**Automated oven sample processor for Karl Fischer titration**

**Who needs it**
- Grid-utility oil laboratories and public control laboratories. They release water from samples by heat and sweep it to a titrator, and want this unattended.
- They buy by tender and keep machines for ten years, so spares and on-site repair with hand tools count.
- Premium product; reliability outweighs price. 200 a year.

**What it must do**
- Work through a rack of 36 sealed vials; samples that wait must stay cool.
- Heat to 50–250 °C; reach 250 °C within 30 minutes.
- Needle: 100 mm travel, up to 12 mm/s, 30 N piercing force. Septa grip it with up to 10 N; the vial must stay behind.
- Rack: up to 20°/s, 2 N m, 2 kg loaded.
- Carrier gas: own air supply, or nitrogen at up to 1 bar; adjustable 0–300 mL/min. After drying, at most 1 µg of water a minute may enter.
- Last 80,000 vials.

**What it must fit**
- Vials 22 x 38 mm, crimp cap 20 mm.
- Existing rack, 380 mm across: vials on a 172 mm radius, bottoms 7 mm above its seat; 32 mm centre hole; two 12 mm drive holes at 60 mm radius, 120° apart; magnetic code underneath.
- Double needle 50 mm long; M6 flared-tube gas fittings; hanging drying flask for a 71 mm ring.
- Separate keypad, RS-232, 25-pole remote socket.

**Limits**
- With rack: 620 mm deep, 560 mm high, no wider than the rack.
- 18 kg without accessories.
- 100–240 V mains, 150 W.
- Solvent spills on rack and housing must run off, not in.
- IEC 61010-1, IEC 61010-2-010, IEC 61326-1.

---

**One hot vial among thirty-six**

Heating all the places at once would spoil the waiting samples. It is also slow: an aluminium ring 40 x 60 mm in section at 172 mm radius weighs about 7 kg, and 7 x 900 J/kg K x 225 K at 150 W takes over two and a half hours. So there is one small oven.

A gripper could carry each vial to it, but that adds a driven axis and jaws. Instead the oven stands under the vial circle. The rack turns a vial over it, and one vertical stroke pushes the vial down and then pierces it. Two driven axes are enough, and neither carries the other.

**Fitting everything into 100 mm of stroke**

The needle alone could push the vial down, but on the way up a 10 N septum grip would pull the vial out with it. A sprung stripper rod beside the needle does both jobs: it pushes the vial down and holds it there. It meets the cap after 6 mm, pushes the vial 40 mm into the oven, and gives way for the last 54 mm while the needle enters.

Its spring has a rate of 0.29 N/mm. Fitted 31 mm short of its free length it gives 9 N, enough to beat the 4 N spring under the vial. When a 50 mm needle is at the septum it gives (31 + 18) x 0.29 = 14 N. Less the support's 4 N, about 10 N holds the vial against a 10 N grip. That leaves nothing for the springs' tolerances. A stronger spring would load the lift more, so springs and lift must be worked out anew before release. Fully down, it gives 85 x 0.29 = 25 N.

The needle holder goes down between the neighbouring vials and clears them by about 4 mm. It is PTFE, because hot wet gas leaves through it.

**What the lift screw must push**

The worst moment is piercing: 30 N plus 14 N, at 89 mm or more from the screw. The slider's bushes are 76 mm apart between centres, so each pair carries about 4.0 N m / 0.076 m = 53 N. At a friction of 0.15 this adds 16 N, making 60 N in all.

The NEMA 17 motor, held to 0.3 A, gives about 0.1 N m. With a Tr8 x 2 screw that is 2π x 0.1 / 0.002 x 0.29, or about 90 N. An 8 mm lead would turn more slowly, but gives only about 45 N after losses and does not lock itself. The 2 mm lead locks, so no brake is needed; 12 mm/s takes 360 rpm. The slider runs on two 10 mm hardened rods. The screw's thrust goes into a 626 bearing in the top block.

**One motor turn for each vial**

The table needs 2 N m, twenty times what the motor gives at this current. A ratio of 36 to 1 makes one motor turn equal one 10° place, and gives about 3 N m after losses. In a single stage, an 18-tooth pinion would need a 648-tooth wheel, 518 mm across at module 0.8. Two stages of 18 to 108 teeth fit in the 253 mm drum. Brass pinions run on acetal wheels without oil.

The gears have play. In the last stage 0.15 mm at 54 mm radius becomes 0.48 mm at the vials, and the first stage adds 0.1 mm. Every stop is therefore approached from the same side. A 36-slot disc on the spindle, with one wider slot for home, checks the position.

The spindle runs in two 6003 bearings, 52 mm apart. A hand pressing with 20 N on the rack's rim loads each with 20 x 190 / 52 = 73 N, which is little for them. A Hall sensor bar, 2 mm under the aluminium disc, reads the rack's code.

**A small, well-wrapped oven**

The block is 40 x 40 x 69 mm of aluminium, about 0.21 kg once bored, with a stainless sleeve of 22.4 mm bore for the vial. Block and sleeve need about 48 kJ to reach 250 °C. Two 41 W cartridges supply that in ten minutes before losses. Ceramic spacers, mineral fibre and a stainless liner hold the heat in, and a 40 mm fan cools the space between liner and case. A 280 °C cut-out backs up the Pt100.

The polyimide cover lies level with the vials' bottoms, so they slide across it. A sprung support lifts the heated vial back into the rack.

**Keeping dried gas dry**

Pump, valve, flow sensor and needle valve all lie ahead of the drying flask, so polyurethane hose on barbs is good enough there. Behind the flask it would let in far more water than FEP does. One flared FEP tube, 3 x 2 mm, runs from the flask's port straight to the outlet on top.

**Spills, stiffness and earth**

The 262 mm disc overhangs the drum by 4.5 mm all round and sheds liquid. The drum is welded to the base along the whole cut-out, which gives one earthed body without an open seam. The oven's cable hole has a 10 mm neck. The slot in which the carriage travels stays open; its front column shields it, but does not seal it. Below the carriage's travel the column's flanges reach back to within 0.3 mm of the tower, to keep spills from the lift motor's window.

**Making two hundred a year**

Large moulded or cast housings would need costly tools for this number. Housings are laser-cut steel sheet, 1 to 2 mm, with bend radii equal to the gauge, and clinch nuts where the sheet is too thin for threads. Blocks are milled aluminium, most round pieces are turned, and gears are hobbed. Only the cap is moulded, in ABS: it has draft all round, so an open-and-shut mould without slides makes it. That tool must be spread over several years.

Motors, bearings, screw, valves, heaters, fan and supply are catalogue parts, which suits ten years of spares.

**Wires that never move**

Both motors stand still, so no cable of the machine crosses a moving joint. Mains stays in the base; tower and oven hold nothing above 24 V. The three hoses to the rear cover have loops, so the cover can be held 100 mm back while they are pushed on.

**Building and repairing it**

The lift is built complete and slid into the tower from behind. Tower and oven are pinned and bolted to the base, which is then lowered onto the chassis. The gear deck follows from above, and then the disc. The deck's 7.5 mm holes let it move 1.25 mm each way around M5 screws, while a gauge on the spindle sits in the oven's well. This sets the table true to the oven.

A plate underneath brings out supply and processor board, and uncovers the bolts of tower and oven. The cartridges' set screws are reached through the liner's front, which stands only about 10 mm from the drum, so a heater change means taking off the head and lifting the oven out first. I accept that for a short machine.

**Check against the brief**

The model that follows still lacks the switched guard and the stronger stripper spring asked for below, which hold up its release.

- 36 places: met. Waiting samples stay cool: to be tested; the two neighbours of the heated vial stand partly over the hot oven's cover.
- 50–250 °C: to be tested, and the cover tried with hot vials. It is polyimide, which bears more than the cut-out's 280 °C. PTFE's usual limit is 260 °C, so a fault could cost a cover of that and release harmful fumes.
- 250 °C in 30 minutes: to be tested; ten minutes before losses. The fan draws from a 6.5 mm gap.
- Needle travel, speed and force: met by calculation; 100 mm, 12 mm/s. The 60 N needed with the present stripper spring is just the lift's continuous rating; its peak is 90 N. The stronger spring needs this worked out anew.
- Vial stays behind at 10 N grip: to be tested, with almost no margin; the stripper spring must be made stronger first.
- Rack at 20°/s, 2 N m and 2 kg: met by calculation; the drive is rated for 2 N m, with a peak of 3 N m.
- Gas, 0–300 mL/min from either source: to be tested; the needle valve is rated for just this range.
- Water below 1 µg a minute: to be tested; the estimate is 0.1 to 0.5.
- 80,000 vials: to be tested. The stripper spring reaches about 1,000 MPa; its fatigue life, swinging between 9 and 25 N, has yet to be calculated.
- Fittings and sockets: met, with M6 ports, two 9-pole sockets for keypad and RS-232, and one of 25 poles. Flask: the ring is 71 mm, but its holder's top is only 63 mm above the base; how deep the flask hangs must be asked of the laboratories. Needle: not shown; the tip of a 50 mm needle stops only 2 mm above the vial's underside, glass included, so the glass and the tolerances of needle, vial and stroke must be added up. Vials: they fit cold; their passage through the hot, swollen cover is to be tested. Rack: to be tested on the laboratories' own, whose tolerances and magnet strength the brief doesn't give; the code must be read from 6 mm below. Hub and drive pins are turned 0.1 mm smaller than its holes, to 31.9 and 11.9 mm, since equal sizes would leave no play. The 0.1 mm at the pins becomes 0.29 mm at the vials, and the hub adds 0.1 mm. Even with the gears' 0.58 mm that makes 0.97 mm, and the cover's chamfered mouth takes a vial that stands 1 mm off.
- Size: met without the guard, which must keep within the same limits; about 557 mm deep with rack, 508 mm high, and 280 mm wide against the rack's 380.
- 18 kg: to be weighed with the guard, since every machine gets one; the estimate without it is about 16 kg.
- Mains and 150 W: to be measured. Heaters, transfer tube, pump, valve and fan take 82 + 36 + 3 + 2 + 1 = 124 W, before motors, logic and losses. Should these need more than the 26 W left, the heater board must limit the heaters.
- Spills: to be tested at the drum, where the disc overhangs, and at the rear walls of base and tower, which have open vents; missed at the tower's front, where the carriage's slot lies open behind the column. The guard must shield the slot from both sides, since a seal would drag on a lift already at its rating. The lift motor's window below it would lie open too, through a gap of 6.5 mm on each side; strips on the column's flanges close that to 0.3 mm. Guard and strips must then be tried with poured liquid.
- Standards: missed until the guard is designed; the rest is to be tested. The keypad's stop line disables both drives, but there is no emergency button; the risk assessment must settle whether one is needed. The guard comes with every machine, to keep hands from under the needle, which can press with 90 N, and a switch on it must open the stop line when it is off. Still to be worked out are its gap above the rack, also over an empty place, the way out for the needle's tubes, and the switch with its wiring.
- Hand-tool repair: met, with the heater change slow and a gauge needed to reset the deck. Spares for ten years: to be agreed with the suppliers.
- 200 a year: the processes suit it; not costed.

design.py (build123d, millimetres) builds the pieces and their assembly, and ends with product, the parts list, where each made piece names the folder of its shop programs. Its other words: bodies: what moves as one, the first standing still; joins: how the copies of a body hold; joints: a tree, each at 0 in the pose drawn; holds_by: the pair that keeps a setting, or hand, or load; stops: copies that meet at the end of a range; couples: gears, screws, belts and cables; followers: pushed along until they touch; springs: their two ends; cables: drawn only; order: each copy with the way it comes from, and how far; show: about six seconds of the product at work; carries: the load of its use; yearly: how many are made in a year; spec: the ratings, loads, sizes and flows of such a product; drives: what moves each axis; tools: tool points with their payload; unit: two parts of one bought reducer or screw. Part 1 of 4:

FILE: design.py
"""Oven sample processor for Karl Fischer titration: the machine without rack, guard, needle, flask and keypad."""
import math

from build123d import *


UP, DOWN, FRONT, REAR, LEFT, RIGHT = (0, 0, 1), (0, 0, -1), (1, 0, 0), (-1, 0, 0), (0, -1, 0), (0, 1, 0)
SIDES = ((-1, LEFT), (1, RIGHT))  # the gas panel is on the left
BOTH = (-1, 1)
ON, UNDER = (Align.CENTER, Align.CENTER, Align.MIN), (Align.CENTER, Align.CENTER, Align.MAX)


def at(x, y, z, way=UP):
    """A place on a face, whose own z points out of that face."""
    return Location(Plane((x, y, z), x_dir=RIGHT if way[0] else FRONT, z_dir=way))


def polar(radius, angle):
    return radius * math.cos(math.radians(angle)), radius * math.sin(math.radians(angle))


def lifted(places, by):
    return [place * Pos(0, 0, by) for place in places]


def behind(places, wall):
    """The same places on the other face of a wall."""
    return [place * Pos(0, 0, -wall) * Rot(180, 0, 0) for place in places]


def square(x, y, z, pitch, way=UP):
    return [at(x, y, z, way) * Pos(i * pitch / 2, j * pitch / 2) for i in BOTH for j in BOTH]


# ---- Standards
THICK, LIGHT, THIN = 2, 1.5, 1  # sheet gauges; each bend's inner radius is the gauge
PITCH = {3: 0.5, 4: 0.7, 5: 0.8, 6: 1, 8: 1.25, 10: 1.5}  # ISO 261 coarse
FINE = 1  # pitch of the panel threads M8 x 1 and M10 x 1
CLEAR = {3: 3.4, 4: 4.5, 5: 5.5, 6: 6.6, 8: 8.2, 10: 10.2}
SUNK = {3: (5.6, 3.4), 4: (7.5, 4.8)}  # DIN 965: head, and the hole under it
CLINCH = {3: (4.2, 6.3, 1.5), 4: (5.4, 7.9, 2)}  # self-clinching nut: hole, body, height
STANDOFF = {3: 4.2, 4: 7.1}
M5_WASHER = (5.3, 15, 2)  # DIN 7349
LEAD_IN, PLAY, GAP = 0.5, 0.02, 0.3  # chamfer; slip fit; gap between sheet edges
MOTOR_W, MOTOR_L, MOTOR_HOLES, MOTOR_PILOT = 42.3, 60, 31, 22  # NEMA 17
MOTOR_SHAFT_D, MOTOR_SHAFT_L, MOTOR_FLAT = 5, 24, 2
FORK_EARS, FORK_BASE, FORK_H = 19, 3, 12  # fork light barrier
GAS_M, GAS_DEPTH, GAS_RELIEF, GAS_BORE = 6, 7.5, (6.2, 2), 1.5  # flat-bottom port for M6 tube fittings with a flared end
BARB_D, BARB_L, BARB_RIDGE, BARB_TIP, BARB_NOSE = 2.8, 7, 3.4, 2.4, 3  # for hose 4 x 2.5
DRY_TUBE_D, DRY_BORE, DRY_BEND, FLARE_D, FLARE_T = 3, 2, 18, 4.8, 0.4  # FEP tube for the dried gas
TUBE_NUT_FLATS, TUBE_NUT_HEAD, TUBE_NUT_GAP = 8, 7, 2  # its M6 fittings
DOWEL_D, DOWEL_HOLE = 3, 3.1  # pins, and the holes that they slip into
SOCKET_PILOT, CHIP_ROOM = 0.1, 1.5  # the hole before a hexagon socket is broached: over the flats, and under its floor

# ---- Base; x from the turntable axis, z from the bench
FOOT_D, FOOT_H = 20, 10
BASE_REAR, BASE_FRONT, BASE_W, BASE_TOP = -362, -2, 273, 64
FLOOR, CEILING, BASE_INSIDE = FOOT_H + THICK, BASE_TOP - THICK, BASE_W / 2 - THICK
DRUM_D, DRUM_TOP, DRUM_GAP, DRUM_SEAM = 253, 182.5, 0.1, 0.2
CORNER_RELIEF = 0.5  # the slit that parts the top's bend from the front return's
DRUM_WINDOWS, DRUM_WINDOW_TOP = ((94, 128), (152, 208)), 58  # cable ways into the base, from and to degrees
FEET = [at(x, s * y, FOOT_H) for x, y in ((-346, 95), (60, 60)) for s in BOTH]
LUG_W, LUG_L, LUG_H, LUG_HOLE, LUG_DOWEL = 20, 19, 20, 11, at(14.5, 6, THICK)
LUG_R = math.sqrt((DRUM_D / 2 - LIGHT) ** 2 - (LUG_W / 2) ** 2)
BASE_LUGS = [Pos(x, s * BASE_INSIDE, FLOOR) * Rot(0, 0, -s * 90) for s in BOTH for x in (-335, -215, -95)]
DRUM_LUGS = [Pos(*polar(LUG_R, a), FLOOR) * Rot(0, 0, a + 180) for a in (45, 85, 140, 220, 315)]
BOTTOM_SCREWS = [lug * at(LUG_HOLE, 0, -THICK, DOWN) for lug in BASE_LUGS + DRUM_LUGS]
HATCH_X, HATCH, HATCH_LAP, HATCH_R, PLATE_Z = -235, (166, 212), (15, 12), 5, FOOT_H - LIGHT  # supply and board come out below on a plate
PLATE_SCREWS = [at(HATCH_X + i * 91, j * 70, PLATE_Z, DOWN) for i in BOTH for j in BOTH]
SUPPLY_Y, MAIN_Y = 55, -58
VENT_W, VENT_L, VENT_PITCH = 3, 24, 8
BOTTOM_VENTS, REAR_VENTS = (at(HATCH_X, MAIN_Y, FOOT_H), 14), (at(BASE_REAR, 28, 37, REAR), 5)
SOCKET_Z = 37
MAINS_INLET, INLET_CUT, INLET_EARS, INLET_FLANGE = at(BASE_REAR, 90, SOCKET_Z, REAR), (27.5, 32), 40, 3  # IEC 60320 C14
INLET_SCREWS = [MAINS_INLET * Pos(s * INLET_EARS / 2, 0) for s in BOTH]
SWITCH, SWITCH_CUT = at(-24, BASE_W / 2, SOCKET_Z, RIGHT), (22, 30)
DSUB = {9: (19.6, 25), 25: (41.3, 47)}  # DIN 41652 by poles: cut-out and screw spacing
DSUB_H, JACK_HOLE = 11, 3.1
DSUBS = [(at(-64, BASE_W / 2, SOCKET_Z, RIGHT), 9),  # keypad
         (at(BASE_REAR, -20, SOCKET_Z, REAR), 9),  # RS232
         (at(BASE_REAR, -70, SOCKET_Z, REAR), 25)]  # remote lines
EARTH_STUDS = [at(-342, 58, FOOT_H), at(-342, 20, FOOT_H), at(-285, 36, BASE_TOP, DOWN)]  # mains earth alone, bonding, housing
TAG_TURNS, TAG_T, TAG_L, TOOTHED_WASHER = ((90,), (-90, 90), (-90,)), 0.8, 13, (4.3, 8, 0.5)  # the ring terminals on each stud
SUPPLY, SUPPLY_SIZE = at(HATCH_X, SUPPLY_Y, FOOT_H), (159, 97, 30)
SUPPLY_HOLES = [at(i * 50, j * 30, 0, DOWN) for i in BOTH for j in BOTH]
SUPPLY_SCREWS = lifted([SUPPLY * hole for hole in SUPPLY_HOLES], LIGHT)
BOARD_T, BOARD_HOLE, BOARD_R, BOARD_POST = 1.6, 3.2, 2, 10  # both boards
MAIN_BOARD, MAIN_SIZE = at(-240, MAIN_Y, PLATE_Z + BOARD_POST), (140, 90)
MAIN_HOLES = [Pos(x, s * 40) for x in (-65, 0, 65) for s in BOTH]
MAIN_POSTS = lifted([MAIN_BOARD * hole for hole in MAIN_HOLES], -BOARD_POST)
MAIN_PLUGS = {"power": (50, 37), "link": (-46, 37), "lift home": (-28, 37), "lift motor": (-13, 37), "table motor": (16, 37), "index": (32, 37),
              "rack code": (62, 17), "keypad": (62, -17), "rs232": (-62, 20), "remote": (-62, -12)}
SADDLE_HOLE, SADDLE_WINDOW, SADDLE_BAR, SADDLE_T = 4.8, (12, 16), 1.5, 5  # wire saddles in the floor
SADDLES = {name: Pos(x, y, FLOOR) * Rot(0, 0, turn) for name, (x, y, turn) in {
    "inlet": (-280, 123.5, 0), "side": (-190, 123.5, 0), "supply": (-118, 123.5, 0), "switch": (-54, 103, -30), "drum": (-105, 0, 0), "motor": (30, 68, 30), "reader": (-18, -88, -55)}.items()}

# ---- Turntable
DISC_D, DISC_T, DISC_TOP, DISC_BORE = 262, 4, 188, 12
DISC_Z = DISC_TOP - DISC_T
HUB_D, HUB_H, HUB_TIP, HUB_TAPER, HUB_M, HUB_THREAD = 31.9, 20, 25, 6, 8, 14.5  # hub and pins have 0.1 of play in the rack's holes of 32 and 12
SPANNER_HOLE, SPANNER_D, SPANNER_DEPTH = at(0, HUB_D / 2, 7, RIGHT), 4.2, 5  # for a pin spanner DIN 1810 B 30-32
PIN_D, PIN_H, PIN_TIP, PIN_TAPER, PIN_M, PIN_STUB, PIN_KEY = 11.9, 13, 6, 6.5, 6, 12.5, 3
RACK_LINE, PIN_R, PIN_SPREAD, CATCH_R, CATCH_SPREAD, POST_R, POST_SPREAD = 237, 60, 60, 108.5, 76, 110, 90  # pins, catches and posts mirror about the rack line
PINS = [at(*polar(PIN_R, RACK_LINE + s * PIN_SPREAD), DISC_TOP) for s in BOTH]
CATCH_L, CATCH_W, CATCH_H, CATCH_LIP, CATCH_LIP_T, CATCH_CORNER, CATCH_RAMP, CATCH_THREAD = 15, 10, 9, 8, 2.5, 2, 1.2, 5
CATCHES = [Rot(0, 0, RACK_LINE + s * CATCH_SPREAD) * Pos(CATCH_R, 0, DISC_TOP) for s in BOTH]
CATCH_HOLES = [at(x, 0, 0, DOWN) for x in (-1.5, 4.5)]  # their screws' heads pass outside the rack reader
POST_D, POST_H, POST_THREAD = 10, 7.5, 5
POSTS = [at(*polar(POST_R, RACK_LINE + s * POST_SPREAD), DISC_TOP) for s in BOTH]
CATCH_SCREWS = lifted([catch * hole for catch in CATCHES for hole in CATCH_HOLES], DISC_T) + behind(POSTS, DISC_T)
# The drive inside the drum
DECK_D, DECK_T, DECK_TOP, DECK_BORE, DECK_WINDOW, DECK_SET_HOLE = 216, 8, 112, 31, 40, 7.5
DECK_Z = DECK_TOP - DECK_T
DECK_WINDOWS = [at(*polar(66, a), DECK_TOP) for a in (130, 235, 305)]
PILLAR_D, PILLAR_THREAD = 16, 12
PILLARS = [at(*polar(95, a), FLOOR) for a in (85, 205, 325)]
BEARING_6003, BEARING_626 = (17, 35, 10, 22.8), (6, 19, 6, 10.2)  # bore, outside, width, inner ring
BEARING_PILOT, BEARING_SPACE = 2, 42
LOW_BEARING = DECK_TOP - BEARING_PILOT
TOP_BEARING = LOW_BEARING + BEARING_6003[2] + BEARING_SPACE
HOUSING_D, HOUSING_FLANGE_D, HOUSING_FLANGE_T, HOUSING_LIP = 44, 70, 6, 3
HOUSING_SEAT = TOP_BEARING + BEARING_6003[2] - DECK_TOP
HOUSING_HOLES = [at(*polar(29, 45 + 90 * k), 0) for k in range(4)]
OUTER_SPACER, INNER_SPACER = (31, 34.8), (17.2, 22)  # inside, outside
PINION_TEETH, WHEEL_TEETH, FIRST_MODULE, SECOND_MODULE, BACKLASH = 18, 108, 0.8, 1, 0.15  # 36 to 1: one motor turn to each vial
STAGE = WHEEL_TEETH / PINION_TEETH
IDLER_X, TABLE_MOTOR_Y = SECOND_MODULE * (PINION_TEETH + WHEEL_TEETH) / 2, FIRST_MODULE * (PINION_TEETH + WHEEL_TEETH) / 2
TABLE_MOTOR = at(IDLER_X, TABLE_MOTOR_Y, DECK_TOP, DOWN)
TABLE_MOTOR_SCREWS = square(IDLER_X, TABLE_MOTOR_Y, DECK_Z, MOTOR_HOLES, DOWN)
PINION_Z, PINION_W, PINION_HUB_D, PINION_HUB_L = DECK_TOP - MOTOR_SHAFT_L, 8, 12, 7
PINION_SET = at(PINION_HUB_D / 2, 0, PINION_W + PINION_HUB_L / 2, FRONT)
IDLER_Z, IDLER_W, IDLER_HUB_D, IDLER_WHEEL_W, KNURL_GRIP = 77, 12, 14, 6, 0.08
STUD_D, STUD_COLLAR_D, STUD_SPIGOT, STUD_GROOVE, STUD_TAIL, STUD_THREAD, END_PLAY = 8, 14, 7, 6, 2.5, 11, 0.2
CLIP_T, CLIP_GROOVE = 0.7, 0.75  # DIN 6799
WHEEL_Z, WHEEL_W, WHEEL_HUB_D, WHEEL_FLANGE_D, WHEEL_FLANGE_T, WHEEL_NECK_D, WHEEL_NECK_L = 78, 8, 28, 50, 7, 22, 8
WHEEL_CIRCLE = 19.5
WHEEL_HOLES = [at(*polar(WHEEL_CIRCLE, 45 + 90 * k), 0) for k in range(4)]
WHEEL_PINS = [at(*polar(WHEEL_CIRCLE, a), 0) for a in (90, 260)]  # uneven, so that index disc, hub and wheel go together one way only
INDEX_D, INDEX_SLOTS, INDEX_SLOT_W, INDEX_HOME_W, INDEX_SLOT_L = 128, 36, 2, 5, 6
INDEX_Z = WHEEL_Z - WHEEL_FLANGE_T - THIN
SPINDLE_Z, SPINDLE_END_D, SPINDLE_SHOULDER_D, SPINDLE_FLANGE_D, SPINDLE_FLANGE_T, SPINDLE_STUB, SPINDLE_THREAD = INDEX_Z + 1, 15, 22, 38, 6, 12.5, 18
END_WASHER, RIBBED_WASHER = (8.4, 21, 4), (8.4, 13, 0.8)
KEY_W, KEY_L, KEY_Z, KEY_SEAT, KEYWAY = 5, 14, 101, 3, 2.3  # DIN 6885 A
DOWEL_L, DOWEL_X, DOWEL_DEPTH, WHEEL_PIN_L = 8, 13.5, 5, WHEEL_Z + WHEEL_W - INDEX_Z
INDEX_SENSOR = Location(Plane((-71, 0, INDEX_Z + THIN / 2), x_dir=UP, z_dir=FRONT))
BRACKET_W, BRACKET_L, BRACKET_Z = 22, 21, 54
BRACKET_SCREWS = [at(-86, s * 6, DECK_Z - LIGHT, DOWN) for s in BOTH]
READER_Y, READER_PITCH, READER_POST, READER_T, READER_SIZE = -86, 26, 55, 8, (12, 34, 15)  # its face is 2 under the disc
READER_POSTS = [at(s * READER_PITCH / 2, READER_Y, DECK_TOP) for s in BOTH]

# ---- Tower; x from the lead screw, z from the bench
LIFT_X, STROKE = -261, 100
TOWER = Pos(LIFT_X, 0, 0)
TOWER_REAR, TOWER_FRONT, TOWER_W, TOWER_Z, TOWER_TOP = -72, 15, 95, 77, 478
TOWER_INSIDE, TOWER_WALL = TOWER_W / 2 - THICK, TOWER_FRONT - THICK
COLUMN_REAR, COLUMN_FRONT, COLUMN_W, COLUMN_STRIP_TOP = 21.5, 43, 84, 256
PLINTH_REAR, PLINTH_DRAFT, PLINTH_CORNER, PLINTH_JOG_R = -73, 14, 3, 8
PLINTH_NOTCH_X, PLINTH_NOTCH, PLINTH_NOTCH_END = -30, (5, 1), 44  # to pry the foot off its dowels
PLINTH_WINDOW, PLINTH_WINDOW_X, PLINTH_WINDOW_R = (76, 46), -25, 8
TOWER_LUGS = [Pos(x, s * TOWER_INSIDE, TOWER_Z) * Rot(0, 0, -s * 90) for s in BOTH for x in (-46, -2)]
TOWER_BOLTS = [lug * at(LUG_HOLE, 0, CEILING - TOWER_Z, DOWN) for lug in TOWER_LUGS]
TOWER_DOWEL_L = 18  # through base top, foot and two lugs
TOWER_DOWELS = [lug * LUG_DOWEL for lug in (TOWER_LUGS[0], TOWER_LUGS[3])]
COLUMN_BLOCK = (16, 74, 10)
COLUMN_BLOCK_X = COLUMN_FRONT - THICK - COLUMN_BLOCK[0] / 2
COLUMN_BOLTS = [at(COLUMN_BLOCK_X, s * 18, CEILING, DOWN) for s in BOTH]
COLUMN_SCREWS = [at(COLUMN_FRONT, s * 32, TOWER_Z + COLUMN_BLOCK[2] / 2, FRONT) for s in BOTH]
TOWER_WAY, TOWER_WAY_D = at(-42, 0, BASE_TOP), 26  # cable hole
COVER_REAR, COVER_FLANGE, COVER_SEAM, COVER_SCREW_X = -74, 15, 251, -64
UPPER_COVER_SCREWS = [at(COVER_SCREW_X, s * TOWER_W / 2, z, way) for s, way in SIDES for z in (448, 366, 284)]
LOWER_COVER_SCREWS = [at(COVER_SCREW_X, s * TOWER_W / 2, z, way) for s, way in SIDES for z in (222, 115)]
COVER_NOTCH_X, COVER_NOTCH_TOP, COVER_NOTCH_R = -63, 277, 2  # the flange passes the dry port's nut, however that is turned
COVER_VENTS = (at(COVER_REAR, 0, 96, REAR), 7)
CAP_REAR, CAP_STEP, CAP_FRONT, CAP_W, CAP_NOSE_W, CAP_TOP = -77, 18, 46, 101, 90, 496
CAP_LOW, CAP_HIGH, CAP_SLANT = 454, 468, (-19, -9.5)  # the skirt's edge behind and in front, and where it rises
CAP_WALL, CAP_DRAFT, CAP_CORNER, CAP_NOOK, CAP_EDGE, CAP_BEVEL = 2.2, 0.6, 4, 1, 3, (1.4, 4.5)
CAP_WELL_D, CAP_WELL_WALL, CAP_ROOT = 9, 1.6, 0.8
GAS_X, PORT_PITCH, PORT_D, PORT_L, PORT_M, PORT_SHANK = -39.5, 25, 14, 12, 8, 8
KNOB, KNOB_D, KNOB_H, KNOB_GAP, KNOB_CAP_T, KNOB_FLAT = at(GAS_X, -TOWER_W / 2, 354, LEFT), 18.5, 16, 1, 1.5, 1.5
POINTER, POINTER_TURN = (5, 0.6, 0.3), -15  # engraved in the knob's cap
GAS_INLET, GAS_INLET_D, GAS_INLET_L, GAS_INLET_M, GAS_INLET_SHANK, GAS_MOUTH = at(GAS_X, -TOWER_W / 2, 304, LEFT), 12, 3, 10, 10, 9
DRY_PORT, GAS_PORT = (at(GAS_X + s * PORT_PITCH / 2, -TOWER_W / 2, 266, LEFT) for s in BOTH)  # from and to the drying flask
PORT_PILOT, UNION_M, UNION_SHANK = 1, 10, 12  # the land that centres a fitting in the wall; the thread of the two for dried gas
OUTLET_X, OUTLET_PLAY, OUTLET_FLATS, OUTLET_FLATS_H = -28, 0.5, 12, 8  # the cap's hole clears it all round; spanner flats under the cap
FILTER, TUBE_SOCKET = at(-49, TOWER_W / 2, 430, RIGHT), at(-49, TOWER_W / 2, 382, RIGHT)
GUARD_X, GUARD_D, GUARD_T, GUARD_NECK, GUARD_TIP, GUARD_STUB, GUARD_KEY = 0.5, 11.5, 4, (7, 4), (4, 4), 6, 2
GUARD_STUDS, GUARD_SPACERS = ([at(GUARD_X, s * TOWER_W / 2, z, way) for s, way in SIDES] for z in (449.5, 260.5))
HOLDER_X, HOLDER_W, HOLDER_L, HOLDER_TOP, HOLDER_BACK, HOLDER_LIP, HOLDER_HOLE, HOLDER_SEAM = -29, 85, 88, 127, 21, 10, 74, 0.1
HOLDER_RING, RING_BORE, RING_D, RING_LIP, RING_SEAM = at(HOLDER_X, -TOWER_W / 2 - HOLDER_L / 2, HOLDER_TOP), 71, 79, 1.5, 0.4
HOLDER_SCREWS = [at(-31 + s * 21.5, -TOWER_W / 2, 115, LEFT) for s in BOTH]
# Gas units and the heater board on the rear covers
PUMP_SIZE, PUMP_MOUNT, PUMP_MOUNT_PITCH = (32, 70, 26), 8, 50
PUMP = at(COVER_REAR + LIGHT + PUMP_MOUNT, 17, 305, FRONT)
VALVE, VALVE_SIZE, VALVE_HOLES = at(COVER_REAR + LIGHT, 0, 398, FRONT), (22, 40, 18), 14
FLOW_SENSOR, FLOW_SIZE, FLOW_HOLES = at(COVER_REAR + LIGHT, -12, 442, FRONT), (32, 30, 15), 22
PUMP_MOUNTS = [PUMP * Pos(0, s * PUMP_MOUNT_PITCH / 2, -PUMP_MOUNT) for s in BOTH]
UNIT_SCREWS = behind(PUMP_MOUNTS + [unit * Pos(s * pitch / 2, 0) for unit, pitch in ((VALVE, VALVE_HOLES), (FLOW_SENSOR, FLOW_HOLES)) for s in BOTH], LIGHT)
HEAT_BOARD, HEAT_SIZE = at(COVER_REAR + BOARD_POST, 0, 178, FRONT), (72, 124)
HEAT_HOLES = [Pos(s * 31, y) for y in (-57, 0, 57) for s in BOTH]
HEAT_POSTS = lifted([HEAT_BOARD * hole for hole in HEAT_HOLES], -BOARD_POST)
HEAT_PLUGS = {"power": (-19, -54), "cut-out": (-6, -54), "heater 1": (6, -54), "heater 2": (19, -54), "link": (-29, -28), "fan": (30, -38), "pt100": (30, -20),
              "flow": (-29, 28), "valve": (-16, 54), "tube": (0, 54), "pump": (16, 54)}
# The lift inside the tower
MOTOR_BLOCK_Z, MOTOR_BLOCK_T, MOTOR_BLOCK_REAR, TOP_BLOCK_Z, TOP_BLOCK_T, TOP_BLOCK_REAR = 149, 10, -27, 465, 12, -39
BLOCK_W, TONGUE_W, BLOCK_CORNER, BLOCK_THREAD, WINDOW_W = 88, 42, 3.5, 8, 50
MOTOR_BLOCK_TOP, TOP_BLOCK_TOP = MOTOR_BLOCK_Z + MOTOR_BLOCK_T, TOP_BLOCK_Z + TOP_BLOCK_T
MOTOR_BLOCK_SCREWS, TOP_BLOCK_SCREWS = ([at(TOWER_FRONT, s * 36, z, FRONT) for s in BOTH] for z in (MOTOR_BLOCK_Z + MOTOR_BLOCK_T / 2, TOP_BLOCK_Z + TOP_BLOCK_T / 2))
COLUMN_TOP_SCREWS = [at(COLUMN_FRONT, s * 12, TOP_BLOCK_Z + TOP_BLOCK_T / 2, FRONT) for s in BOTH]
PARTITION_X, PARTITION_FLANGE, PARTITION_NOTCH, PARTITION_NOTCH_Z, PARTITION_THREAD = -17, 16, (-8, 20), 451, 6.5
PARTITION_LOW_SCREWS = [at(MOTOR_BLOCK_REAR, s * 32, MOTOR_BLOCK_Z + MOTOR_BLOCK_T / 2, REAR) for s in BOTH]
PARTITION_TOP_SCREWS = [at(-26, s * 38, TOP_BLOCK_Z, DOWN) for s in BOTH]
CAP_SCREWS = [at(x, y, TOP_BLOCK_TOP) for x, y in ((-30, -30), (-30, 30), (30, 0))]
GAS_OUTLET, OUTLET_L = at(OUTLET_X, 0, TOP_BLOCK_TOP), CAP_TOP + PORT_L - TOP_BLOCK_TOP
DRY_FLOORS = behind([DRY_PORT, GAS_OUTLET], UNION_SHANK - GAS_DEPTH)  # of the two inner sockets
DRY_WAY = [(DRY_PORT.position.X, -7, DRY_PORT.position.Z), (-21, -8, 284), (-21, -8, 420), (OUTLET_X, 0, 448)]  # up along the partition
COUNTERBORE_D, COUNTERBORE = 6.5, 3.2
LIFT_MOTOR_SCREWS = square(0, 0, MOTOR_BLOCK_TOP - COUNTERBORE, MOTOR_HOLES)
ROD_D, ROD_Y, ROD_SOCKET, ROD_THREAD = 10, 28, 4, 12
ROD_Z = MOTOR_BLOCK_TOP - ROD_SOCKET
ROD_L = TOP_BLOCK_Z + ROD_SOCKET - ROD_Z
SCREW_D, SCREW_LEAD, SCREW_JOURNAL, SCREW_STUB, SCREW_BORE = 8, 2, 14, 9, 14  # Tr8 x 2
COUPLING_D, COUPLING_L, COUPLING_Z, COUPLING_SETS = 19, 25, 161, (6, 19)
SCREW_Z, SCREW_BEARING = MOTOR_BLOCK_Z + MOTOR_SHAFT_L + 1, TOP_BLOCK_TOP - BEARING_626[2]
RETAINER, RETAINER_BORE = (38, 24), 15
RETAINER_SCREWS = [at(s * 14, 0, TOP_BLOCK_TOP) for s in BOTH]
SLIDER_Z, SLIDER_TOP, SLIDER_REAR, SLIDER_FRONT, SLIDER_W, SLIDER_WEB, SLIDER_LUG, SLIDER_NOOK, SLIDER_BORE = 361, 449, -12, 11.5, 76, 28, 18, 6, 10.5
NECK_W, NECK_Z, NECK_TOP, NECK_GAP = 24, 363, 441, 1.5
BUSH_D, BUSH_L, BUSH_FLANGE_D, BUSH_FLANGE_T = 12, 12, 18, 1
BUSHES = [at(0, s * ROD_Y, z, way) for z, way in ((SLIDER_Z, DOWN), (SLIDER_TOP, UP)) for s in BOTH]
NUT_FLANGE_D, NUT_FLANGE_T, NUT_D, NUT_L = 22, 3.5, 10.2, 15
NUT_SCREWS = [at(*polar(8, 45 + 90 * k), SLIDER_Z, DOWN) for k in range(4)]
BUFFER_D, BUFFER_BORE, BUFFER_L, STOP_D, STOP_L = 16, 9.7, TOP_BLOCK_Z - SLIDER_TOP - BUSH_FLANGE_T, 20, 10
STOP_Z = SLIDER_Z - BUSH_FLANGE_T - STROKE - BUFFER_L - STOP_L
HOME_Y, FLAG_W, FLAG_FOOT, FLAG_BLADE, FLAG_TOP = 14, 18, 12, 7, 459
HOME_SENSOR = at(SLIDER_REAR - THIN / 2, HOME_Y, TOP_BLOCK_Z, DOWN)
FLAG_SCREWS = [at(SLIDER_REAR, HOME_Y + s * 4, 440, REAR) for s in BOTH]

# ---- Head and oven; x from the needle line, z from the bench
NEEDLE_X = -172
NEEDLE = Pos(NEEDLE_X, 0, 0)
REACH = NEEDLE_X - LIFT_X
CARRIAGE_T, CARRIAGE_REAR, CARRIAGE_Z, CARRIAGE_CHIN = 3, 16.5 - REACH, 366, -46.5
CARRIAGE_SCREWS = [at(CARRIAGE_REAR + REACH, s * 7, z, FRONT) for z in (376, 430) for s in BOTH]  # from the lead screw
HEAD_TOP, HEAD_T, HEEL_H, HEEL_REAR, HEEL_FRONT, HEEL_W, HEEL_GAP, HEEL_CHAMFER = 439.5, 15, 26, -43, -23, 87, 54, 2
SHOULDER_X, SHOULDER_W, NOSE_X, NOSE_R, HEAD_THREAD = -32, 92, 7.5, 34, 11.5
HEAD_PLATES = [Pos(0, 0, HEAD_TOP), Pos(0, 0, HEAD_TOP + HEEL_H)]
HEAD_SIDE_HOLES = [at(-37, s * HEEL_W / 2, z, way) for s, way in SIDES for z in (-4.5, -20.5)]
HEAD_REAR_HOLES = [at(HEEL_REAR, s * 18, -HEAD_T / 2, REAR) for s in BOTH]
HEAD_TUBE_HOLES = {6: [(-13, 0)], 4: [(0, 0), (21, -10), (21, 10)]}
TUBE_SLOT_X, TUBE_SLOT_Y, TUBE_SLOT_W = 36, 9, 4  # open to the nose's rim
NOSE_GROOVE_X, NOSE_GROOVE_L, NOSE_GROOVE_W, NOSE_GROOVE_DEPTH = 31.5, 20, 2, 1.5  # in the underside, behind the slots
CHEEK_SCREWS = lifted([HEAD_PLATES[0] * hole for hole in HEAD_SIDE_HOLES], CARRIAGE_T)
EAR_SCREWS = lifted([HEAD_PLATES[1] * hole for hole in HEAD_SIDE_HOLES], THICK)
YOKE_SCREWS, YOKE_TONGUE = lifted([plate * hole for plate in HEAD_PLATES for hole in HEAD_REAR_HOLES], THICK), (52, HEAD_T)
# The vials stand on the oven cover's level, 30 apart. Holder and rods stay over the one that is being heated, and clear its neighbours.
PLUNGE = 40  # how far a vial, 22 x 38 with a crimp cap of 20, sinks into the oven
NEEDLE_HOLDER_Z, NEEDLE_HOLDER_L, NEEDLE_HOLDER_W, NEEDLE_HOLDER_H, NEEDLE_HOLDER_CORNER, NEEDLE_BORE = 307, 26, 20, 36, 4, 2
HANGER_R, HANGER_TURN, HANGER_D, HANGER_HOLE, HANGER_TOP, HOLDER_ROD_Z = 8, -45, 6, 6.1, 465, 309
HANGERS = [polar(s * HANGER_R, HANGER_TURN) for s in (1, -1)]  # guide tube, holder rod
NEEDLE_HOLDER = Rot(0, 0, HANGER_TURN) * Pos(0, 0, NEEDLE_HOLDER_Z)
COLLAR_D, COLLAR_L = 11, HEEL_H - HEAD_T - END_PLAY
COLLAR_SET_Z = HEAD_TOP + COLLAR_L / 2
SIDE_PORT = at(0, NEEDLE_HOLDER_W / 2, NEEDLE_HOLDER_H / 2, RIGHT)  # for the heated transfer tube
HOLDER_PORTS = [at(0, 0, NEEDLE_HOLDER_H), at(0, 0, 0, DOWN), SIDE_PORT]
STRIPPER_D, STRIPPER_TIP = 5.3, 239
# The stripper's spring, its guide and its stop
STRIPPER_TOP, STRIPPER_TRAVEL, STRIPPER_FLAT, GUIDE_BORE, GUIDE_Z, GUIDE_TOP = 329, 58, 1.25, 5.4, 326, 440
CUP_D, CUP_HOLE, CUP_BORE, CUP_Z, SPRING_SEAT = 8, 8.1, 5.5, HEAD_TOP - HEAD_T, 463
STRIP_SPRING_D, STRIP_SPRING_WIRE, STRIP_SPRING_COILS, STRIP_SPRING_FREE = 5.1, 0.7, 99, 165
HEAD_HOLES = {CUP_HOLE: HANGERS[:1], HANGER_HOLE: HANGERS[1:], **HEAD_TUBE_HOLES}
CROSS_PIN_D, CROSS_PIN_L, CROSS_PIN_Z = 2, 16, 319
CROSS_PINS = [at(x, NEEDLE_HOLDER_W / 2, CROSS_PIN_Z - NEEDLE_HOLDER_Z, RIGHT) for x in (HANGER_R - STRIPPER_D / 2, -HANGER_R)]  # along the stripper's flat; through the holder rod
FLAT_ENDS = [CROSS_PIN_Z + rise - STRIPPER_TIP for rise in (-STRIPPER_TRAVEL - CROSS_PIN_D / 2 - PLAY, CROSS_PIN_D / 2 + PLAY)]
OVEN_REAR, OVEN_FRONT, OVEN_W, OVEN_Z, OVEN_TOP = -36.5, 46, 81, 70.5, 187.5
LINER_X, LINER_L, LINER_W, LINER_Z, LINER_TOP, OVEN_SCREW_PITCH = 6, 60, 51, 92, 188.5, 40
LINERS = [Pos(LINER_X, 0, 0) * Rot(0, 0, turn) for turn in (0, 180)]
LINER_POSTS = [at(s * OVEN_SCREW_PITCH / 2, -LINER_W / 2 + THIN, z, LEFT) for z in (107, 164.5) for s in BOTH]
LINER_POST_L = (OVEN_W - LINER_W) / 2
LINER_LID_HOLES = [at(s * LINER_L / 2, -14, 184.5, way) for s, way in ((-1, REAR), (1, FRONT))]
LINER_FLOOR_HOLES = [at(s * 8, -LINER_W / 2, 99, LEFT) for s in BOTH]
LINER_VENT, LINER_VENT_Y, LINER_VENT_Z = (14, 3), -12, (98, 103, 108)
CASE_SCREWS = lifted([liner * post for liner in LINERS for post in LINER_POSTS], LINER_POST_L + THIN)
LID_SCREWS, FLOOR_SCREWS = ([liner * hole for liner in LINERS for hole in holes] for holes in (LINER_LID_HOLES, LINER_FLOOR_HOLES))
TAB_W, TAB_TOP, OVEN_FOOT_W = 14, 84, 60
TAB_SCREWS = [at(LINER_X + k * OVEN_SCREW_PITCH / 2, s * OVEN_W / 2, 77, way) for s, way in SIDES for k in BOTH]
OVEN_BOLTS = [at(-4, s * 20, CEILING, DOWN) for s in BOTH]
OVEN_PINS, OVEN_PIN_HOLE, OVEN_PIN_L = [at(LINER_X + s * OVEN_SCREW_PITCH / 2, s * 31, BASE_TOP + LIGHT) for s in BOTH], 3.5, 6
OVEN_WAY, OVEN_WAY_D, OVEN_WAY_NECK = at(15, -8, BASE_TOP), 22, 10  # cable hole that passes the plugs; its neck keeps spills out
STAY_Z, STAY_H, STAY_TIP, STAY_CORNER, STAY_SET = 163, 14, -20.5, 3, 2
STAY_SCREWS = [at(-28.5, s * OVEN_W / 2, STAY_Z, way) for s, way in SIDES]
STAY_BACK_SCREWS = [at(COLUMN_FRONT, s * 20, STAY_Z, FRONT) for s in BOTH]  # from the lead screw
FAN_Z, FAN_W, FAN_T, FAN_BORE, FAN_HOLES, FAN_GUARD_T = 119, 40, 6, 38, 32, 3  # 40 mm fan
FAN_SCREWS = square(OVEN_REAR, 0, FAN_Z, FAN_HOLES, REAR)
LID_TOP, LID_STEP_X, LID_STEP, LID_STEP_W, LID_ROUND, LID_BAR, LID_BORE = 195, 24, 3, 45, 2, (7, 44, 8), 23
# The oven's core
CORE_X, CORE_W, CORE_Z, CORE_TOP, WELL_Z, WELL_D, SLEEVE_D = 5, 40, 118, 187, 128, 22.4, 25  # for the 22 x 38 vial
CERAMIC_D, CERAMIC_L, MAT_T, MAT_TOP, FLOOR_FLANGE, FLOOR_BORE, LEAD_SLOT, KEY_HOLE = 6, 10, 4, LINER_TOP - LID_BAR[2], 15, 13, 9, 3
FLOOR_TOP = CORE_Z - CERAMIC_L
CORE_FEET = [at(CORE_X + i * 15.5, j * 15.5, CORE_Z, DOWN) for i in BOTH for j in BOTH]
HEATER_D, HEATER_L, PROBE_D, PROBE_L, CARTRIDGE_SET_Z = 6.5, 50, 4, 30, 138
HEATERS, PROBES = ([at(x, s * y, CORE_Z, DOWN) for s in BOTH] for x, y in ((13, 13), (18, 4)))
HEATER_SETS, PROBE_SETS = ([at(CORE_X + CORE_W / 2, place.position.Y, CARTRIDGE_SET_Z, FRONT) for place in pair] for pair in (HEATERS, PROBES))
HEATER_WALL, PROBE_WALL = (CORE_X + CORE_W / 2 - pair[0].position.X - d / 2 for pair, d in ((HEATERS, HEATER_D), (PROBES, PROBE_D)))
LINER_KEY_HOLES = [at(s * LINER_L / 2, pair[0].position.Y, CARTRIDGE_SET_Z, way) for s, way in ((-1, REAR), (1, FRONT)) for pair in (HEATERS, PROBES)]
SUPPORT_D, SUPPORT_T, SUPPORT_STOP_D, STEM_D, STEM_BUSH_D, STEM_GROOVE, STEM_TAIL = 22, 4, 9, 6, 8, 5, 3
SPRING_D, SPRING_WIRE, SPRING_COILS, SPRING_FREE, SPRING_L = 11, 0.65, 21, 82, LID_TOP - SUPPORT_T - WELL_Z


# ---- Features that many pieces share
def block(xs, ys, zs, mode=Mode.ADD):
    xs, ys, zs = sorted(xs), sorted(ys), sorted(zs)
    with Locations((xs[0], ys[0], zs[0])):
        Box(xs[1] - xs[0], ys[1] - ys[0], zs[1] - zs[0], align=Align.MIN, mode=mode)


def across(width):
    return -width / 2, width / 2


def holes(places, d, depth):
    with Locations(*places):
        Cylinder(d / 2, depth, align=UNDER, mode=Mode.SUBTRACT)


def tapped(places, m, depth):
    """Blind threads, with the tap drill three pitches deeper."""
    holes(places, m, depth)
    holes(places, m - PITCH[m], depth + 3 * PITCH[m])


def countersunk(places, m, wall):
    head, hole = SUNK[m]
    holes(places, hole, wall)
    lead_in(places, hole, (head - hole) / 2)


def lead_in(places, d, size=LEAD_IN):
    with Locations(*places):
        Cone(d / 2, d / 2 + size, size, align=UNDER, mode=Mode.SUBTRACT)


def hexagon(flats, z, height, mode=Mode.ADD):
    with BuildSketch(Plane.XY.offset(z)) as outline:
        RegularPolygon(flats / 2, 6, major_radius=False)
    extrude(outline.sketch, height, mode=mode)


def key_socket(flats, z, way):
    """A hexagon socket as deep as it is wide, in an end face."""
    holes([at(0, 0, z, way)], flats + SOCKET_PILOT, flats + CHIP_ROOM)
    hexagon(flats, z, -way[2] * flats, Mode.SUBTRACT)


def gas_sockets(places):
    """The thread runs out into a relief, so that the fitting presses its flare onto the flat floor."""
    holes(places, GAS_M, GAS_DEPTH)
    holes(lifted(places, GAS_RELIEF[1] - GAS_DEPTH), *GAS_RELIEF)


def cut_out(places, width, height, radius, wall):
    with BuildSketch(*places) as shape:
        RectangleRounded(width, height, radius)
    extrude(shape.sketch, -wall, mode=Mode.SUBTRACT)


def vents(middle, count, wall):
    with BuildSketch(middle) as slots:
        with GridLocations(VENT_PITCH, 0, count, 1):
            SlotOverall(VENT_L, VENT_W, rotation=90)
    extrude(slots.sketch, -wall, mode=Mode.SUBTRACT)


def folded(plane, outside, gauge, span):
    """Bent sheet: one face runs through the corners, with the metal on its left; it reaches over span along the plane's normal."""
    corners = [Vector(p) for p in outside]
    inward = [(b - a).normalized().rotate(Axis.Z, 90) * gauge for a, b in zip(corners, corners[1:])]
    inside = [p + before + after for p, before, after in zip(corners, [Vector(), *inward], [*inward, Vector()])]
    with BuildSketch(plane.offset(min(span))) as section:
        with BuildLine():
            for skin, side in ((corners, 1), (inside, -1)):
                start = skin[0]
                for before, corner, after in zip(skin, skin[1:], skin[2:]):
                    radius = 2 * gauge if side * (corner - before).cross(after - corner).Z > 0 else gauge
                    enter, leave = (corner + (p - corner).normalized() * radius for p in (before, after))
                    Line(start, enter)
                    TangentArc(enter, leave, tangent=corner - enter)
                    start = leave
                Line(start, skin[-1])
            Line(corners[0], inside[0])
            Line(corners[-1], inside[-1])
        make_face()
    extrude(section.sketch, max(span) - min(span), dir=plane.z_dir)


def turned(profile, mode=Mode.ADD):
    """A round body about z from its half section, as (diameter, z)."""
    with BuildSketch(Plane.XZ) as section:
        Polygon(*[(d / 2, z) for d, z in profile], align=None)
    revolve(section.sketch, Axis.Z, mode=mode)


def tube_profile(bore, d, length, edge=0.3):
    return [(bore + 2 * edge, 0), (d - 2 * edge, 0), (d, edge), (d, length - edge), (d - 2 * edge, length), (bore + 2 * edge, length), (bore, length - edge), (bore, edge)]


def stub_profile(m, pitch, shoulder, tip):
    """A thread from its tip back to a shoulder, with chamfer and relief."""
    way, root, relief = math.copysign(1, shoulder - tip), m - 1.5 * pitch, max(2 * pitch, 1.5)
    return [(root, tip), (m, tip + way * 0.75 * pitch), (m, shoulder - way * relief), (root, shoulder - way * relief), (root, shoulder)]


def barb_profile(root):
    """A hose barb that points down, from its tip back to its root."""
    tip = root - BARB_L
    return [(BARB_TIP, tip), (BARB_RIDGE, tip + BARB_NOSE), (BARB_D, tip + BARB_NOSE), (BARB_D, root)]


def gear(module, teeth, z, width):
    """Involute teeth of 20 degrees; the middle of a tooth lies on +x."""
    pitch_r = module * teeth / 2
    base_r, root_r, tip_r = pitch_r * math.cos(math.radians(20)), pitch_r - 1.25 * module, pitch_r + module

    def involute(r):
        angle = math.acos(min(base_r / r, 1))
        return math.tan(angle) - angle

    def half(r):
        return math.degrees((math.pi * module - BACKLASH) / (4 * pitch_r) + involute(pitch_r) - involute(r))

    start_r, step = max(base_r, root_r), 360 / teeth
    with BuildSketch(Plane.XY.offset(z)) as outline:
        with BuildLine():
            for middle in (k * step for k in range(teeth)):
                for s in BOTH:
                    ThreePointArc(*[polar(r, middle + s * half(r)) for r in (start_r, (start_r + tip_r) / 2, tip_r)])
                    if start_r > root_r:
                        Line(*[polar(r, middle + s * half(r)) for r in (root_r, start_r)])
                ThreePointArc(*[polar(tip_r, middle + s * half(tip_r)) for s in (-1, 0, 1)])
                ThreePointArc(*[polar(root_r, middle + a) for a in (half(root_r), step / 2, step - half(root_r))])
        make_face()
    extrude(outline.sketch, width, dir=UP)


def mirrored(half):
    """A closed outline from its half at -y, given from the rear to the front."""
    return [*half, *[(x, -y) for x, y in reversed(half)]]


def jack_posts(place, poles):
    return [place * Pos(s * DSUB[poles][1] / 2, 0) for s in BOTH]


def ears(sensor):
    return [sensor * Pos(s * FORK_EARS / 2, 0) for s in BOTH]


# ---- Base
def make_base_housing():
    """Welded to the drum all along its cut-out: one stiff, earthed body, with no slot for spills."""
    # The two front corners are drawn as bent, edge to edge; welded shut and ground, they show no seam
    side, bend, cut = BASE_W / 2, 2 * THICK, DRUM_D / 2 + DRUM_GAP
    end = BASE_FRONT - bend - 2 * CORNER_RELIEF
    with BuildPart() as housing:
        folded(Plane.YZ, [(side, FOOT_H), (side, BASE_TOP), (-side, BASE_TOP), (-side, FOOT_H)], THICK, (BASE_REAR, end))
        block((end, BASE_FRONT), across(2 * BASE_INSIDE), (CEILING, BASE_TOP))
        fillet(housing.edges().filter_by(Axis.Z).group_by(Axis.X)[-1], THICK)
        for s in BOTH:  # the sides turn in to meet the drum
            folded(Plane.XY, [(end, s * side), (BASE_FRONT, s * side), (BASE_FRONT, s * cut)][::-s], THICK, (FOOT_H, CEILING - 2 * GAP))
            block((end, end + CORNER_RELIEF), (s * (side - bend), s * side), (BASE_TOP - bend, BASE_TOP), Mode.SUBTRACT)
        holes([at(0, 0, BASE_TOP)], 2 * cut, THICK)
        holes([TOWER * bolt for bolt in TOWER_BOLTS + COLUMN_BOLTS] + [NEEDLE * bolt for bolt in OVEN_BOLTS], CLEAR[4], THICK)
        holes(BASE_DOWEL_HOLES, DOWEL_HOLE, THICK)
        holes(lifted(EARTH_STUDS[2:], THICK), 4, THICK)
        holes([TOWER * TOWER_WAY], TOWER_WAY_D, THICK)
        holes([NEEDLE * OVEN_WAY], OVEN_WAY_D, THICK)
        cut_out([SWITCH], *SWITCH_CUT, 0.5, THICK)
        dsub_cut_outs(DSUBS[:1])
    return housing.part


def dsub_cut_outs(sockets):
    for place, poles in sockets:
        cut_out([place], DSUB[poles][0], DSUB_H, 3, THICK)
        with BuildSketch(place) as screw_slot:
            SlotCenterToCenter(DSUB[poles][1], JACK_HOLE)
        extrude(screw_slot.sketch, -THICK, mode=Mode.SUBTRACT)


def make_chassis():
    """The floor, with the rear wall bent up from it."""
    width = 2 * (BASE_INSIDE - GAP)
    with BuildPart() as chassis:
        folded(Plane.XZ, [(BASE_REAR, CEILING), (BASE_REAR, FOOT_H), (BASE_FRONT - THICK - GAP, FOOT_H)], THICK, across(width))
        fillet(chassis.edges().filter_by(Axis.Z).group_by(Axis.X)[-1] + chassis.edges().filter_by(Axis.X).group_by(Axis.Z)[-1], THICK + GAP)
        with Locations((0, 0, FOOT_H)):
            Cylinder(DRUM_D / 2, THICK, align=ON)
        holes(BOTTOM_SCREWS, CLEAR[4], THICK)
        holes(PILLARS, CLEAR[5], THICK)
        holes(SADDLES.values(), SADDLE_HOLE, THICK)
        cut_out([at(HATCH_X, 0, FLOOR)], *HATCH, HATCH_R, THICK)
        holes(lifted(PLATE_SCREWS, -LIGHT), CLINCH[4][0], THICK)
        holes(lifted(EARTH_STUDS[:2], THICK), 4, THICK)
        cut_out([MAINS_INLET], *INLET_CUT, 1, THICK)
        holes(INLET_SCREWS, CLINCH[3][0], THICK)
        dsub_cut_outs(DSUBS[1:])
        vents(*REAR_VENTS, THICK)
    return chassis.part

def make_service_plate():
    """Bare zinc: it is earthed through the supply's case. With it off, the bolts of tower and oven are in reach."""
    with BuildPart() as plate:
        with BuildSketch(Pos(HATCH_X, 0, PLATE_Z)):
            RectangleRounded(*[size + 2 * lap for size, lap in zip(HATCH, HATCH_LAP)], HATCH_R)
        extrude(amount=LIGHT)
        holes(PLATE_SCREWS, CLEAR[4], LIGHT)
        holes(SUPPLY_SCREWS, CLEAR[3], LIGHT)
        holes(lifted(MAIN_POSTS, LIGHT), STANDOFF[3], LIGHT)
        vents(*BOTTOM_VENTS, LIGHT)
    return plate.part


def make_lug():
    with BuildPart() as lug:
        folded(Plane.XZ, [(0, LUG_H), (0, 0), (LUG_L, 0)], THICK, across(LUG_W))
        holes([at(LUG_HOLE, 0, THICK)], CLINCH[4][0], THICK)
    return lug.part


def make_tower_lug():
    with BuildPart() as lug:
        add(make_lug())
        holes([LUG_DOWEL], DOWEL_HOLE, THICK)
    return lug.part


def make_drum():
    # Rolled, with its seam behind the oven; the gap drawn there is welded shut and ground
    with BuildPart() as drum:
        with BuildSketch(Plane.XY.offset(FLOOR)):
            Circle(DRUM_D / 2)
            Circle(DRUM_D / 2 - LIGHT, mode=Mode.SUBTRACT)
        extrude(amount=DRUM_TOP - FLOOR)
        block((-DRUM_D, 0), across(DRUM_SEAM), (FLOOR, DRUM_TOP), Mode.SUBTRACT)
        with BuildSketch():
            for start, end in DRUM_WINDOWS:
                Polygon((0, 0), polar(DRUM_D, start), polar(DRUM_D, end), align=None)
        extrude(amount=DRUM_WINDOW_TOP, mode=Mode.SUBTRACT)
    return drum.part


def board(size, places):
    with BuildPart() as laminate:
        with BuildSketch():
            RectangleRounded(*size, BOARD_R)
        extrude(amount=BOARD_T)
        holes(lifted(places, BOARD_T), BOARD_HOLE, BOARD_T)
    return laminate.part


def make_processor_board():
    return board(MAIN_SIZE, MAIN_HOLES)


def make_heater_board():
    return board(HEAT_SIZE, HEAT_HOLES)


# ---- Turntable
def make_pillar():
    length = DECK_Z - FLOOR
    with BuildPart() as pillar:
        Cylinder(PILLAR_D / 2, length, align=ON)
        chamfer(pillar.edges().filter_by(GeomType.CIRCLE), LEAD_IN)
        tapped([at(0, 0, 0, DOWN), at(0, 0, length)], 5, PILLAR_THREAD)
    return pillar.part


def make_deck():
    """The machine's one setting: its three screws are tightened from above while a gauge on the spindle sits in the oven's well."""
    middle, idler, motor = at(0, 0, DECK_TOP), at(IDLER_X, 0, DECK_TOP), at(IDLER_X, TABLE_MOTOR_Y, DECK_TOP)
    with BuildPart() as deck:
        with Locations((0, 0, DECK_Z)):
            Cylinder(DECK_D / 2, DECK_T, align=ON)
        holes(DECK_WINDOWS, DECK_WINDOW, DECK_T)
        holes([middle], DECK_BORE, DECK_T)
        for place, d, depth in ((middle, BEARING_6003[1], BEARING_PILOT), (idler, STUD_D, DECK_T), (motor, MOTOR_PILOT, DECK_T)):
            holes([place], d, depth)
            lead_in([place], d)
        holes(lifted(PILLARS, DECK_TOP - FLOOR), DECK_SET_HOLE, DECK_T)
        holes(TABLE_MOTOR_SCREWS, CLEAR[3], DECK_T)
        holes(lifted(HOUSING_HOLES, DECK_TOP) + READER_POSTS, 4, DECK_T)
        holes(lifted(BRACKET_SCREWS, -LIGHT), 3, DECK_T)
    return deck.part


def make_bearing_housing():
    seat, top, c = BEARING_6003[1], HOUSING_SEAT + HOUSING_LIP, LEAD_IN
    with BuildPart() as housing:
        turned([(seat + 2 * c, 0), (HOUSING_FLANGE_D - 2 * c, 0), (HOUSING_FLANGE_D, c), (HOUSING_FLANGE_D, HOUSING_FLANGE_T - c), (HOUSING_FLANGE_D - 2 * c, HOUSING_FLANGE_T),
                (HOUSING_D, HOUSING_FLANGE_T), (HOUSING_D, top - c), (HOUSING_D - 2 * c, top), (DECK_BORE, top), (DECK_BORE, HOUSING_SEAT), (seat, HOUSING_SEAT), (seat, c)])
        holes(lifted(HOUSING_HOLES, HOUSING_FLANGE_T), CLEAR[4], HOUSING_FLANGE_T)
    return housing.part


def make_outer_spacer():
    with BuildPart() as spacer:
        turned(tube_profile(*OUTER_SPACER, BEARING_SPACE))
    return spacer.part


def make_inner_spacer():
    with BuildPart() as spacer:
        turned(tube_profile(*INNER_SPACER, BEARING_SPACE))
    return spacer.part


def make_spindle():
    end, seat, pilot, c = SPINDLE_END_D - PLAY, BEARING_6003[0], DISC_BORE - PLAY, LEAD_IN
    step, shoulder, flange, pilot_top, tip = LOW_BEARING + 1, TOP_BEARING + BEARING_6003[2], DISC_Z - SPINDLE_FLANGE_T, DISC_TOP - c, DISC_TOP + SPINDLE_STUB
    with BuildPart() as spindle:
        turned([(0, SPINDLE_Z), (end - 2 * c, SPINDLE_Z), (end, SPINDLE_Z + c), (end, step), (seat - 2 * c, step), (seat, step + c), (seat, shoulder),
                (SPINDLE_SHOULDER_D, shoulder), (SPINDLE_SHOULDER_D, flange), (SPINDLE_FLANGE_D, flange), (SPINDLE_FLANGE_D, DISC_Z), (pilot, DISC_Z),
                (pilot, pilot_top - c), (pilot - 2 * c, pilot_top), *stub_profile(HUB_M, PITCH[HUB_M], pilot_top, tip)[::-1], (0, tip)])
        tapped([at(0, 0, SPINDLE_Z, DOWN)], 8, SPINDLE_THREAD)
        holes([at(DOWEL_X, 0, DISC_Z)], DOWEL_D, SPINDLE_FLANGE_T)
        with BuildSketch(at(SPINDLE_END_D / 2 - KEY_SEAT, 0, KEY_Z, FRONT)):
            SlotOverall(KEY_L, KEY_W, rotation=90)
        extrude(amount=KEY_W, mode=Mode.SUBTRACT)
    return spindle.part


def make_wheel_hub():
    spigot, flange, neck, c = WHEEL_HUB_D - 2 * PLAY, INDEX_Z + THIN, LOW_BEARING - WHEEL_NECK_L, LEAD_IN
    with BuildPart() as hub:
        turned([(SPINDLE_END_D, INDEX_Z), (spigot, INDEX_Z), (spigot, flange), (WHEEL_FLANGE_D, flange), (WHEEL_FLANGE_D, WHEEL_Z), (spigot, WHEEL_Z), (spigot, neck - c),
                (spigot - 2 * c, neck), (WHEEL_NECK_D, neck), (WHEEL_NECK_D, LOW_BEARING), (SPINDLE_END_D + 2 * c, LOW_BEARING), (SPINDLE_END_D, LOW_BEARING - c)])
        block((0, SPINDLE_END_D / 2 + KEYWAY), across(KEY_W), (INDEX_Z, LOW_BEARING), Mode.SUBTRACT)
        holes(lifted(WHEEL_HOLES, WHEEL_Z), CLEAR[4], WHEEL_FLANGE_T)
        holes(lifted(WHEEL_PINS, WHEEL_Z), DOWEL_D, WHEEL_FLANGE_T)
    return hub.part


def make_table_wheel():
    with BuildPart() as wheel:
        gear(SECOND_MODULE, WHEEL_TEETH, 0, WHEEL_W)
        holes([at(0, 0, WHEEL_W)], WHEEL_HUB_D, WHEEL_W)
        lead_in([at(0, 0, 0, DOWN)], WHEEL_HUB_D)
        holes(lifted(WHEEL_HOLES, WHEEL_W), 4, WHEEL_W)
        holes(lifted(WHEEL_PINS, WHEEL_W), DOWEL_D, WHEEL_W)
    return wheel.part


def make_idler_wheel():
    with BuildPart() as wheel:
        gear(FIRST_MODULE, WHEEL_TEETH, 0, IDLER_WHEEL_W)
        holes([at(0, 0, IDLER_WHEEL_W)], IDLER_HUB_D, IDLER_WHEEL_W)
        lead_in([at(0, 0, 0, DOWN)], IDLER_HUB_D)
    return wheel.part


def make_idler_pinion():
    """Its knurled hub is pressed into the idler wheel."""
    hub, top = IDLER_HUB_D + KNURL_GRIP, IDLER_W + IDLER_WHEEL_W
    with BuildPart() as pinion:
        gear(SECOND_MODULE, PINION_TEETH, 0, IDLER_W)
        turned([(0, IDLER_W), (hub, IDLER_W), (hub, top - LEAD_IN), (hub - 2 * LEAD_IN, top), (0, top)])
        holes([at(0, 0, top)], STUD_D, top)
        lead_in([at(0, 0, top)], STUD_D)
    return pinion.part


def make_motor_pinion():
    top = PINION_W + PINION_HUB_L
    with BuildPart() as pinion:
        gear(FIRST_MODULE, PINION_TEETH, 0, PINION_W)
        with Locations((0, 0, PINION_W)):
            Cylinder(PINION_HUB_D / 2, PINION_HUB_L, align=ON)
        holes([at(0, 0, top)], MOTOR_SHAFT_D, top)
        lead_in([at(0, 0, top)], MOTOR_SHAFT_D)
        holes([PINION_SET], 3, PINION_HUB_D / 2)
    return pinion.part


def make_idler_stud():
    journal, spigot, c = STUD_D - 2 * PLAY, STUD_D - PLAY, LEAD_IN
    groove, collar, top = IDLER_Z - CLIP_GROOVE, IDLER_Z + IDLER_W + IDLER_WHEEL_W + END_PLAY, DECK_Z + STUD_SPIGOT
    with BuildPart() as stud:
        turned([(0, IDLER_Z - STUD_TAIL), (journal - 2 * c, IDLER_Z - STUD_TAIL), (journal, IDLER_Z - STUD_TAIL + c), (journal, groove), (STUD_GROOVE, groove),
                (STUD_GROOVE, IDLER_Z), (journal, IDLER_Z), (journal, collar), (STUD_COLLAR_D, collar), (STUD_COLLAR_D, DECK_Z), (spigot, DECK_Z),
                (spigot, top - c), (spigot - 2 * c, top), (0, top)])
        tapped([at(0, 0, top)], 5, STUD_THREAD)
    return stud.part


def make_index_disc():
    """A slot in line with each vial; the wide one, on the rack line, is home. The sensor lies toward the oven."""
    with BuildPart() as disc:
        with BuildSketch():
            Circle(INDEX_D / 2)
            Circle(WHEEL_HUB_D / 2 + 0.1, mode=Mode.SUBTRACT)
            with PolarLocations(INDEX_D / 2, INDEX_SLOTS, RACK_LINE):
                Rectangle(2 * INDEX_SLOT_L, INDEX_SLOT_W, mode=Mode.SUBTRACT)
            with PolarLocations(INDEX_D / 2, 1, RACK_LINE):
                Rectangle(2 * INDEX_SLOT_L, INDEX_HOME_W, mode=Mode.SUBTRACT)
        extrude(amount=THIN)
        holes(lifted(WHEEL_HOLES, THIN), CLEAR[4], THIN)
        holes(lifted(WHEEL_PINS, THIN), DOWEL_D, THIN)
    return disc.part


def make_sensor_bracket():
    face = INDEX_SENSOR.position.X
    with BuildPart() as bracket:
        folded(Plane.XZ, [(face, BRACKET_Z), (face, DECK_Z), (face - BRACKET_L, DECK_Z)], LIGHT, across(BRACKET_W))
        holes(BRACKET_SCREWS, CLEAR[3], LIGHT)
        holes(ears(INDEX_SENSOR), CLINCH[3][0], LIGHT)
    return bracket.part


def make_turntable_disc():
    with BuildPart() as disc:
        with Locations((0, 0, DISC_Z)):
            Cylinder(DISC_D / 2, DISC_T, align=ON)
        chamfer(disc.edges().sort_by(Axis.Z)[-1], LEAD_IN)
        holes([at(0, 0, DISC_TOP)], DISC_BORE, DISC_T)
        holes([at(DOWEL_X, 0, DISC_TOP)], DOWEL_D, DISC_T)
        holes(PINS, PIN_M + 0.1, DISC_T)
        holes(CATCH_SCREWS, CLEAR[3], DISC_T)
    return disc.part


def make_rack_hub():
    """Centres the rack, and is the cap nut that clamps the disc to the spindle; a bar between the drive pins holds against the spanner."""
    with BuildPart() as hub:
        turned([(0, 0), (HUB_D, 0), (HUB_D, HUB_H - HUB_TAPER), (HUB_TIP, HUB_H), (0, HUB_H)])
        holes([at(0, 0, 0, DOWN)], HUB_M, HUB_THREAD)
        holes([at(0, 0, 0, DOWN)], HUB_M - PITCH[HUB_M], HUB_THREAD + 2 * PITCH[HUB_M])
        holes([SPANNER_HOLE], SPANNER_D, SPANNER_DEPTH)
    return hub.part
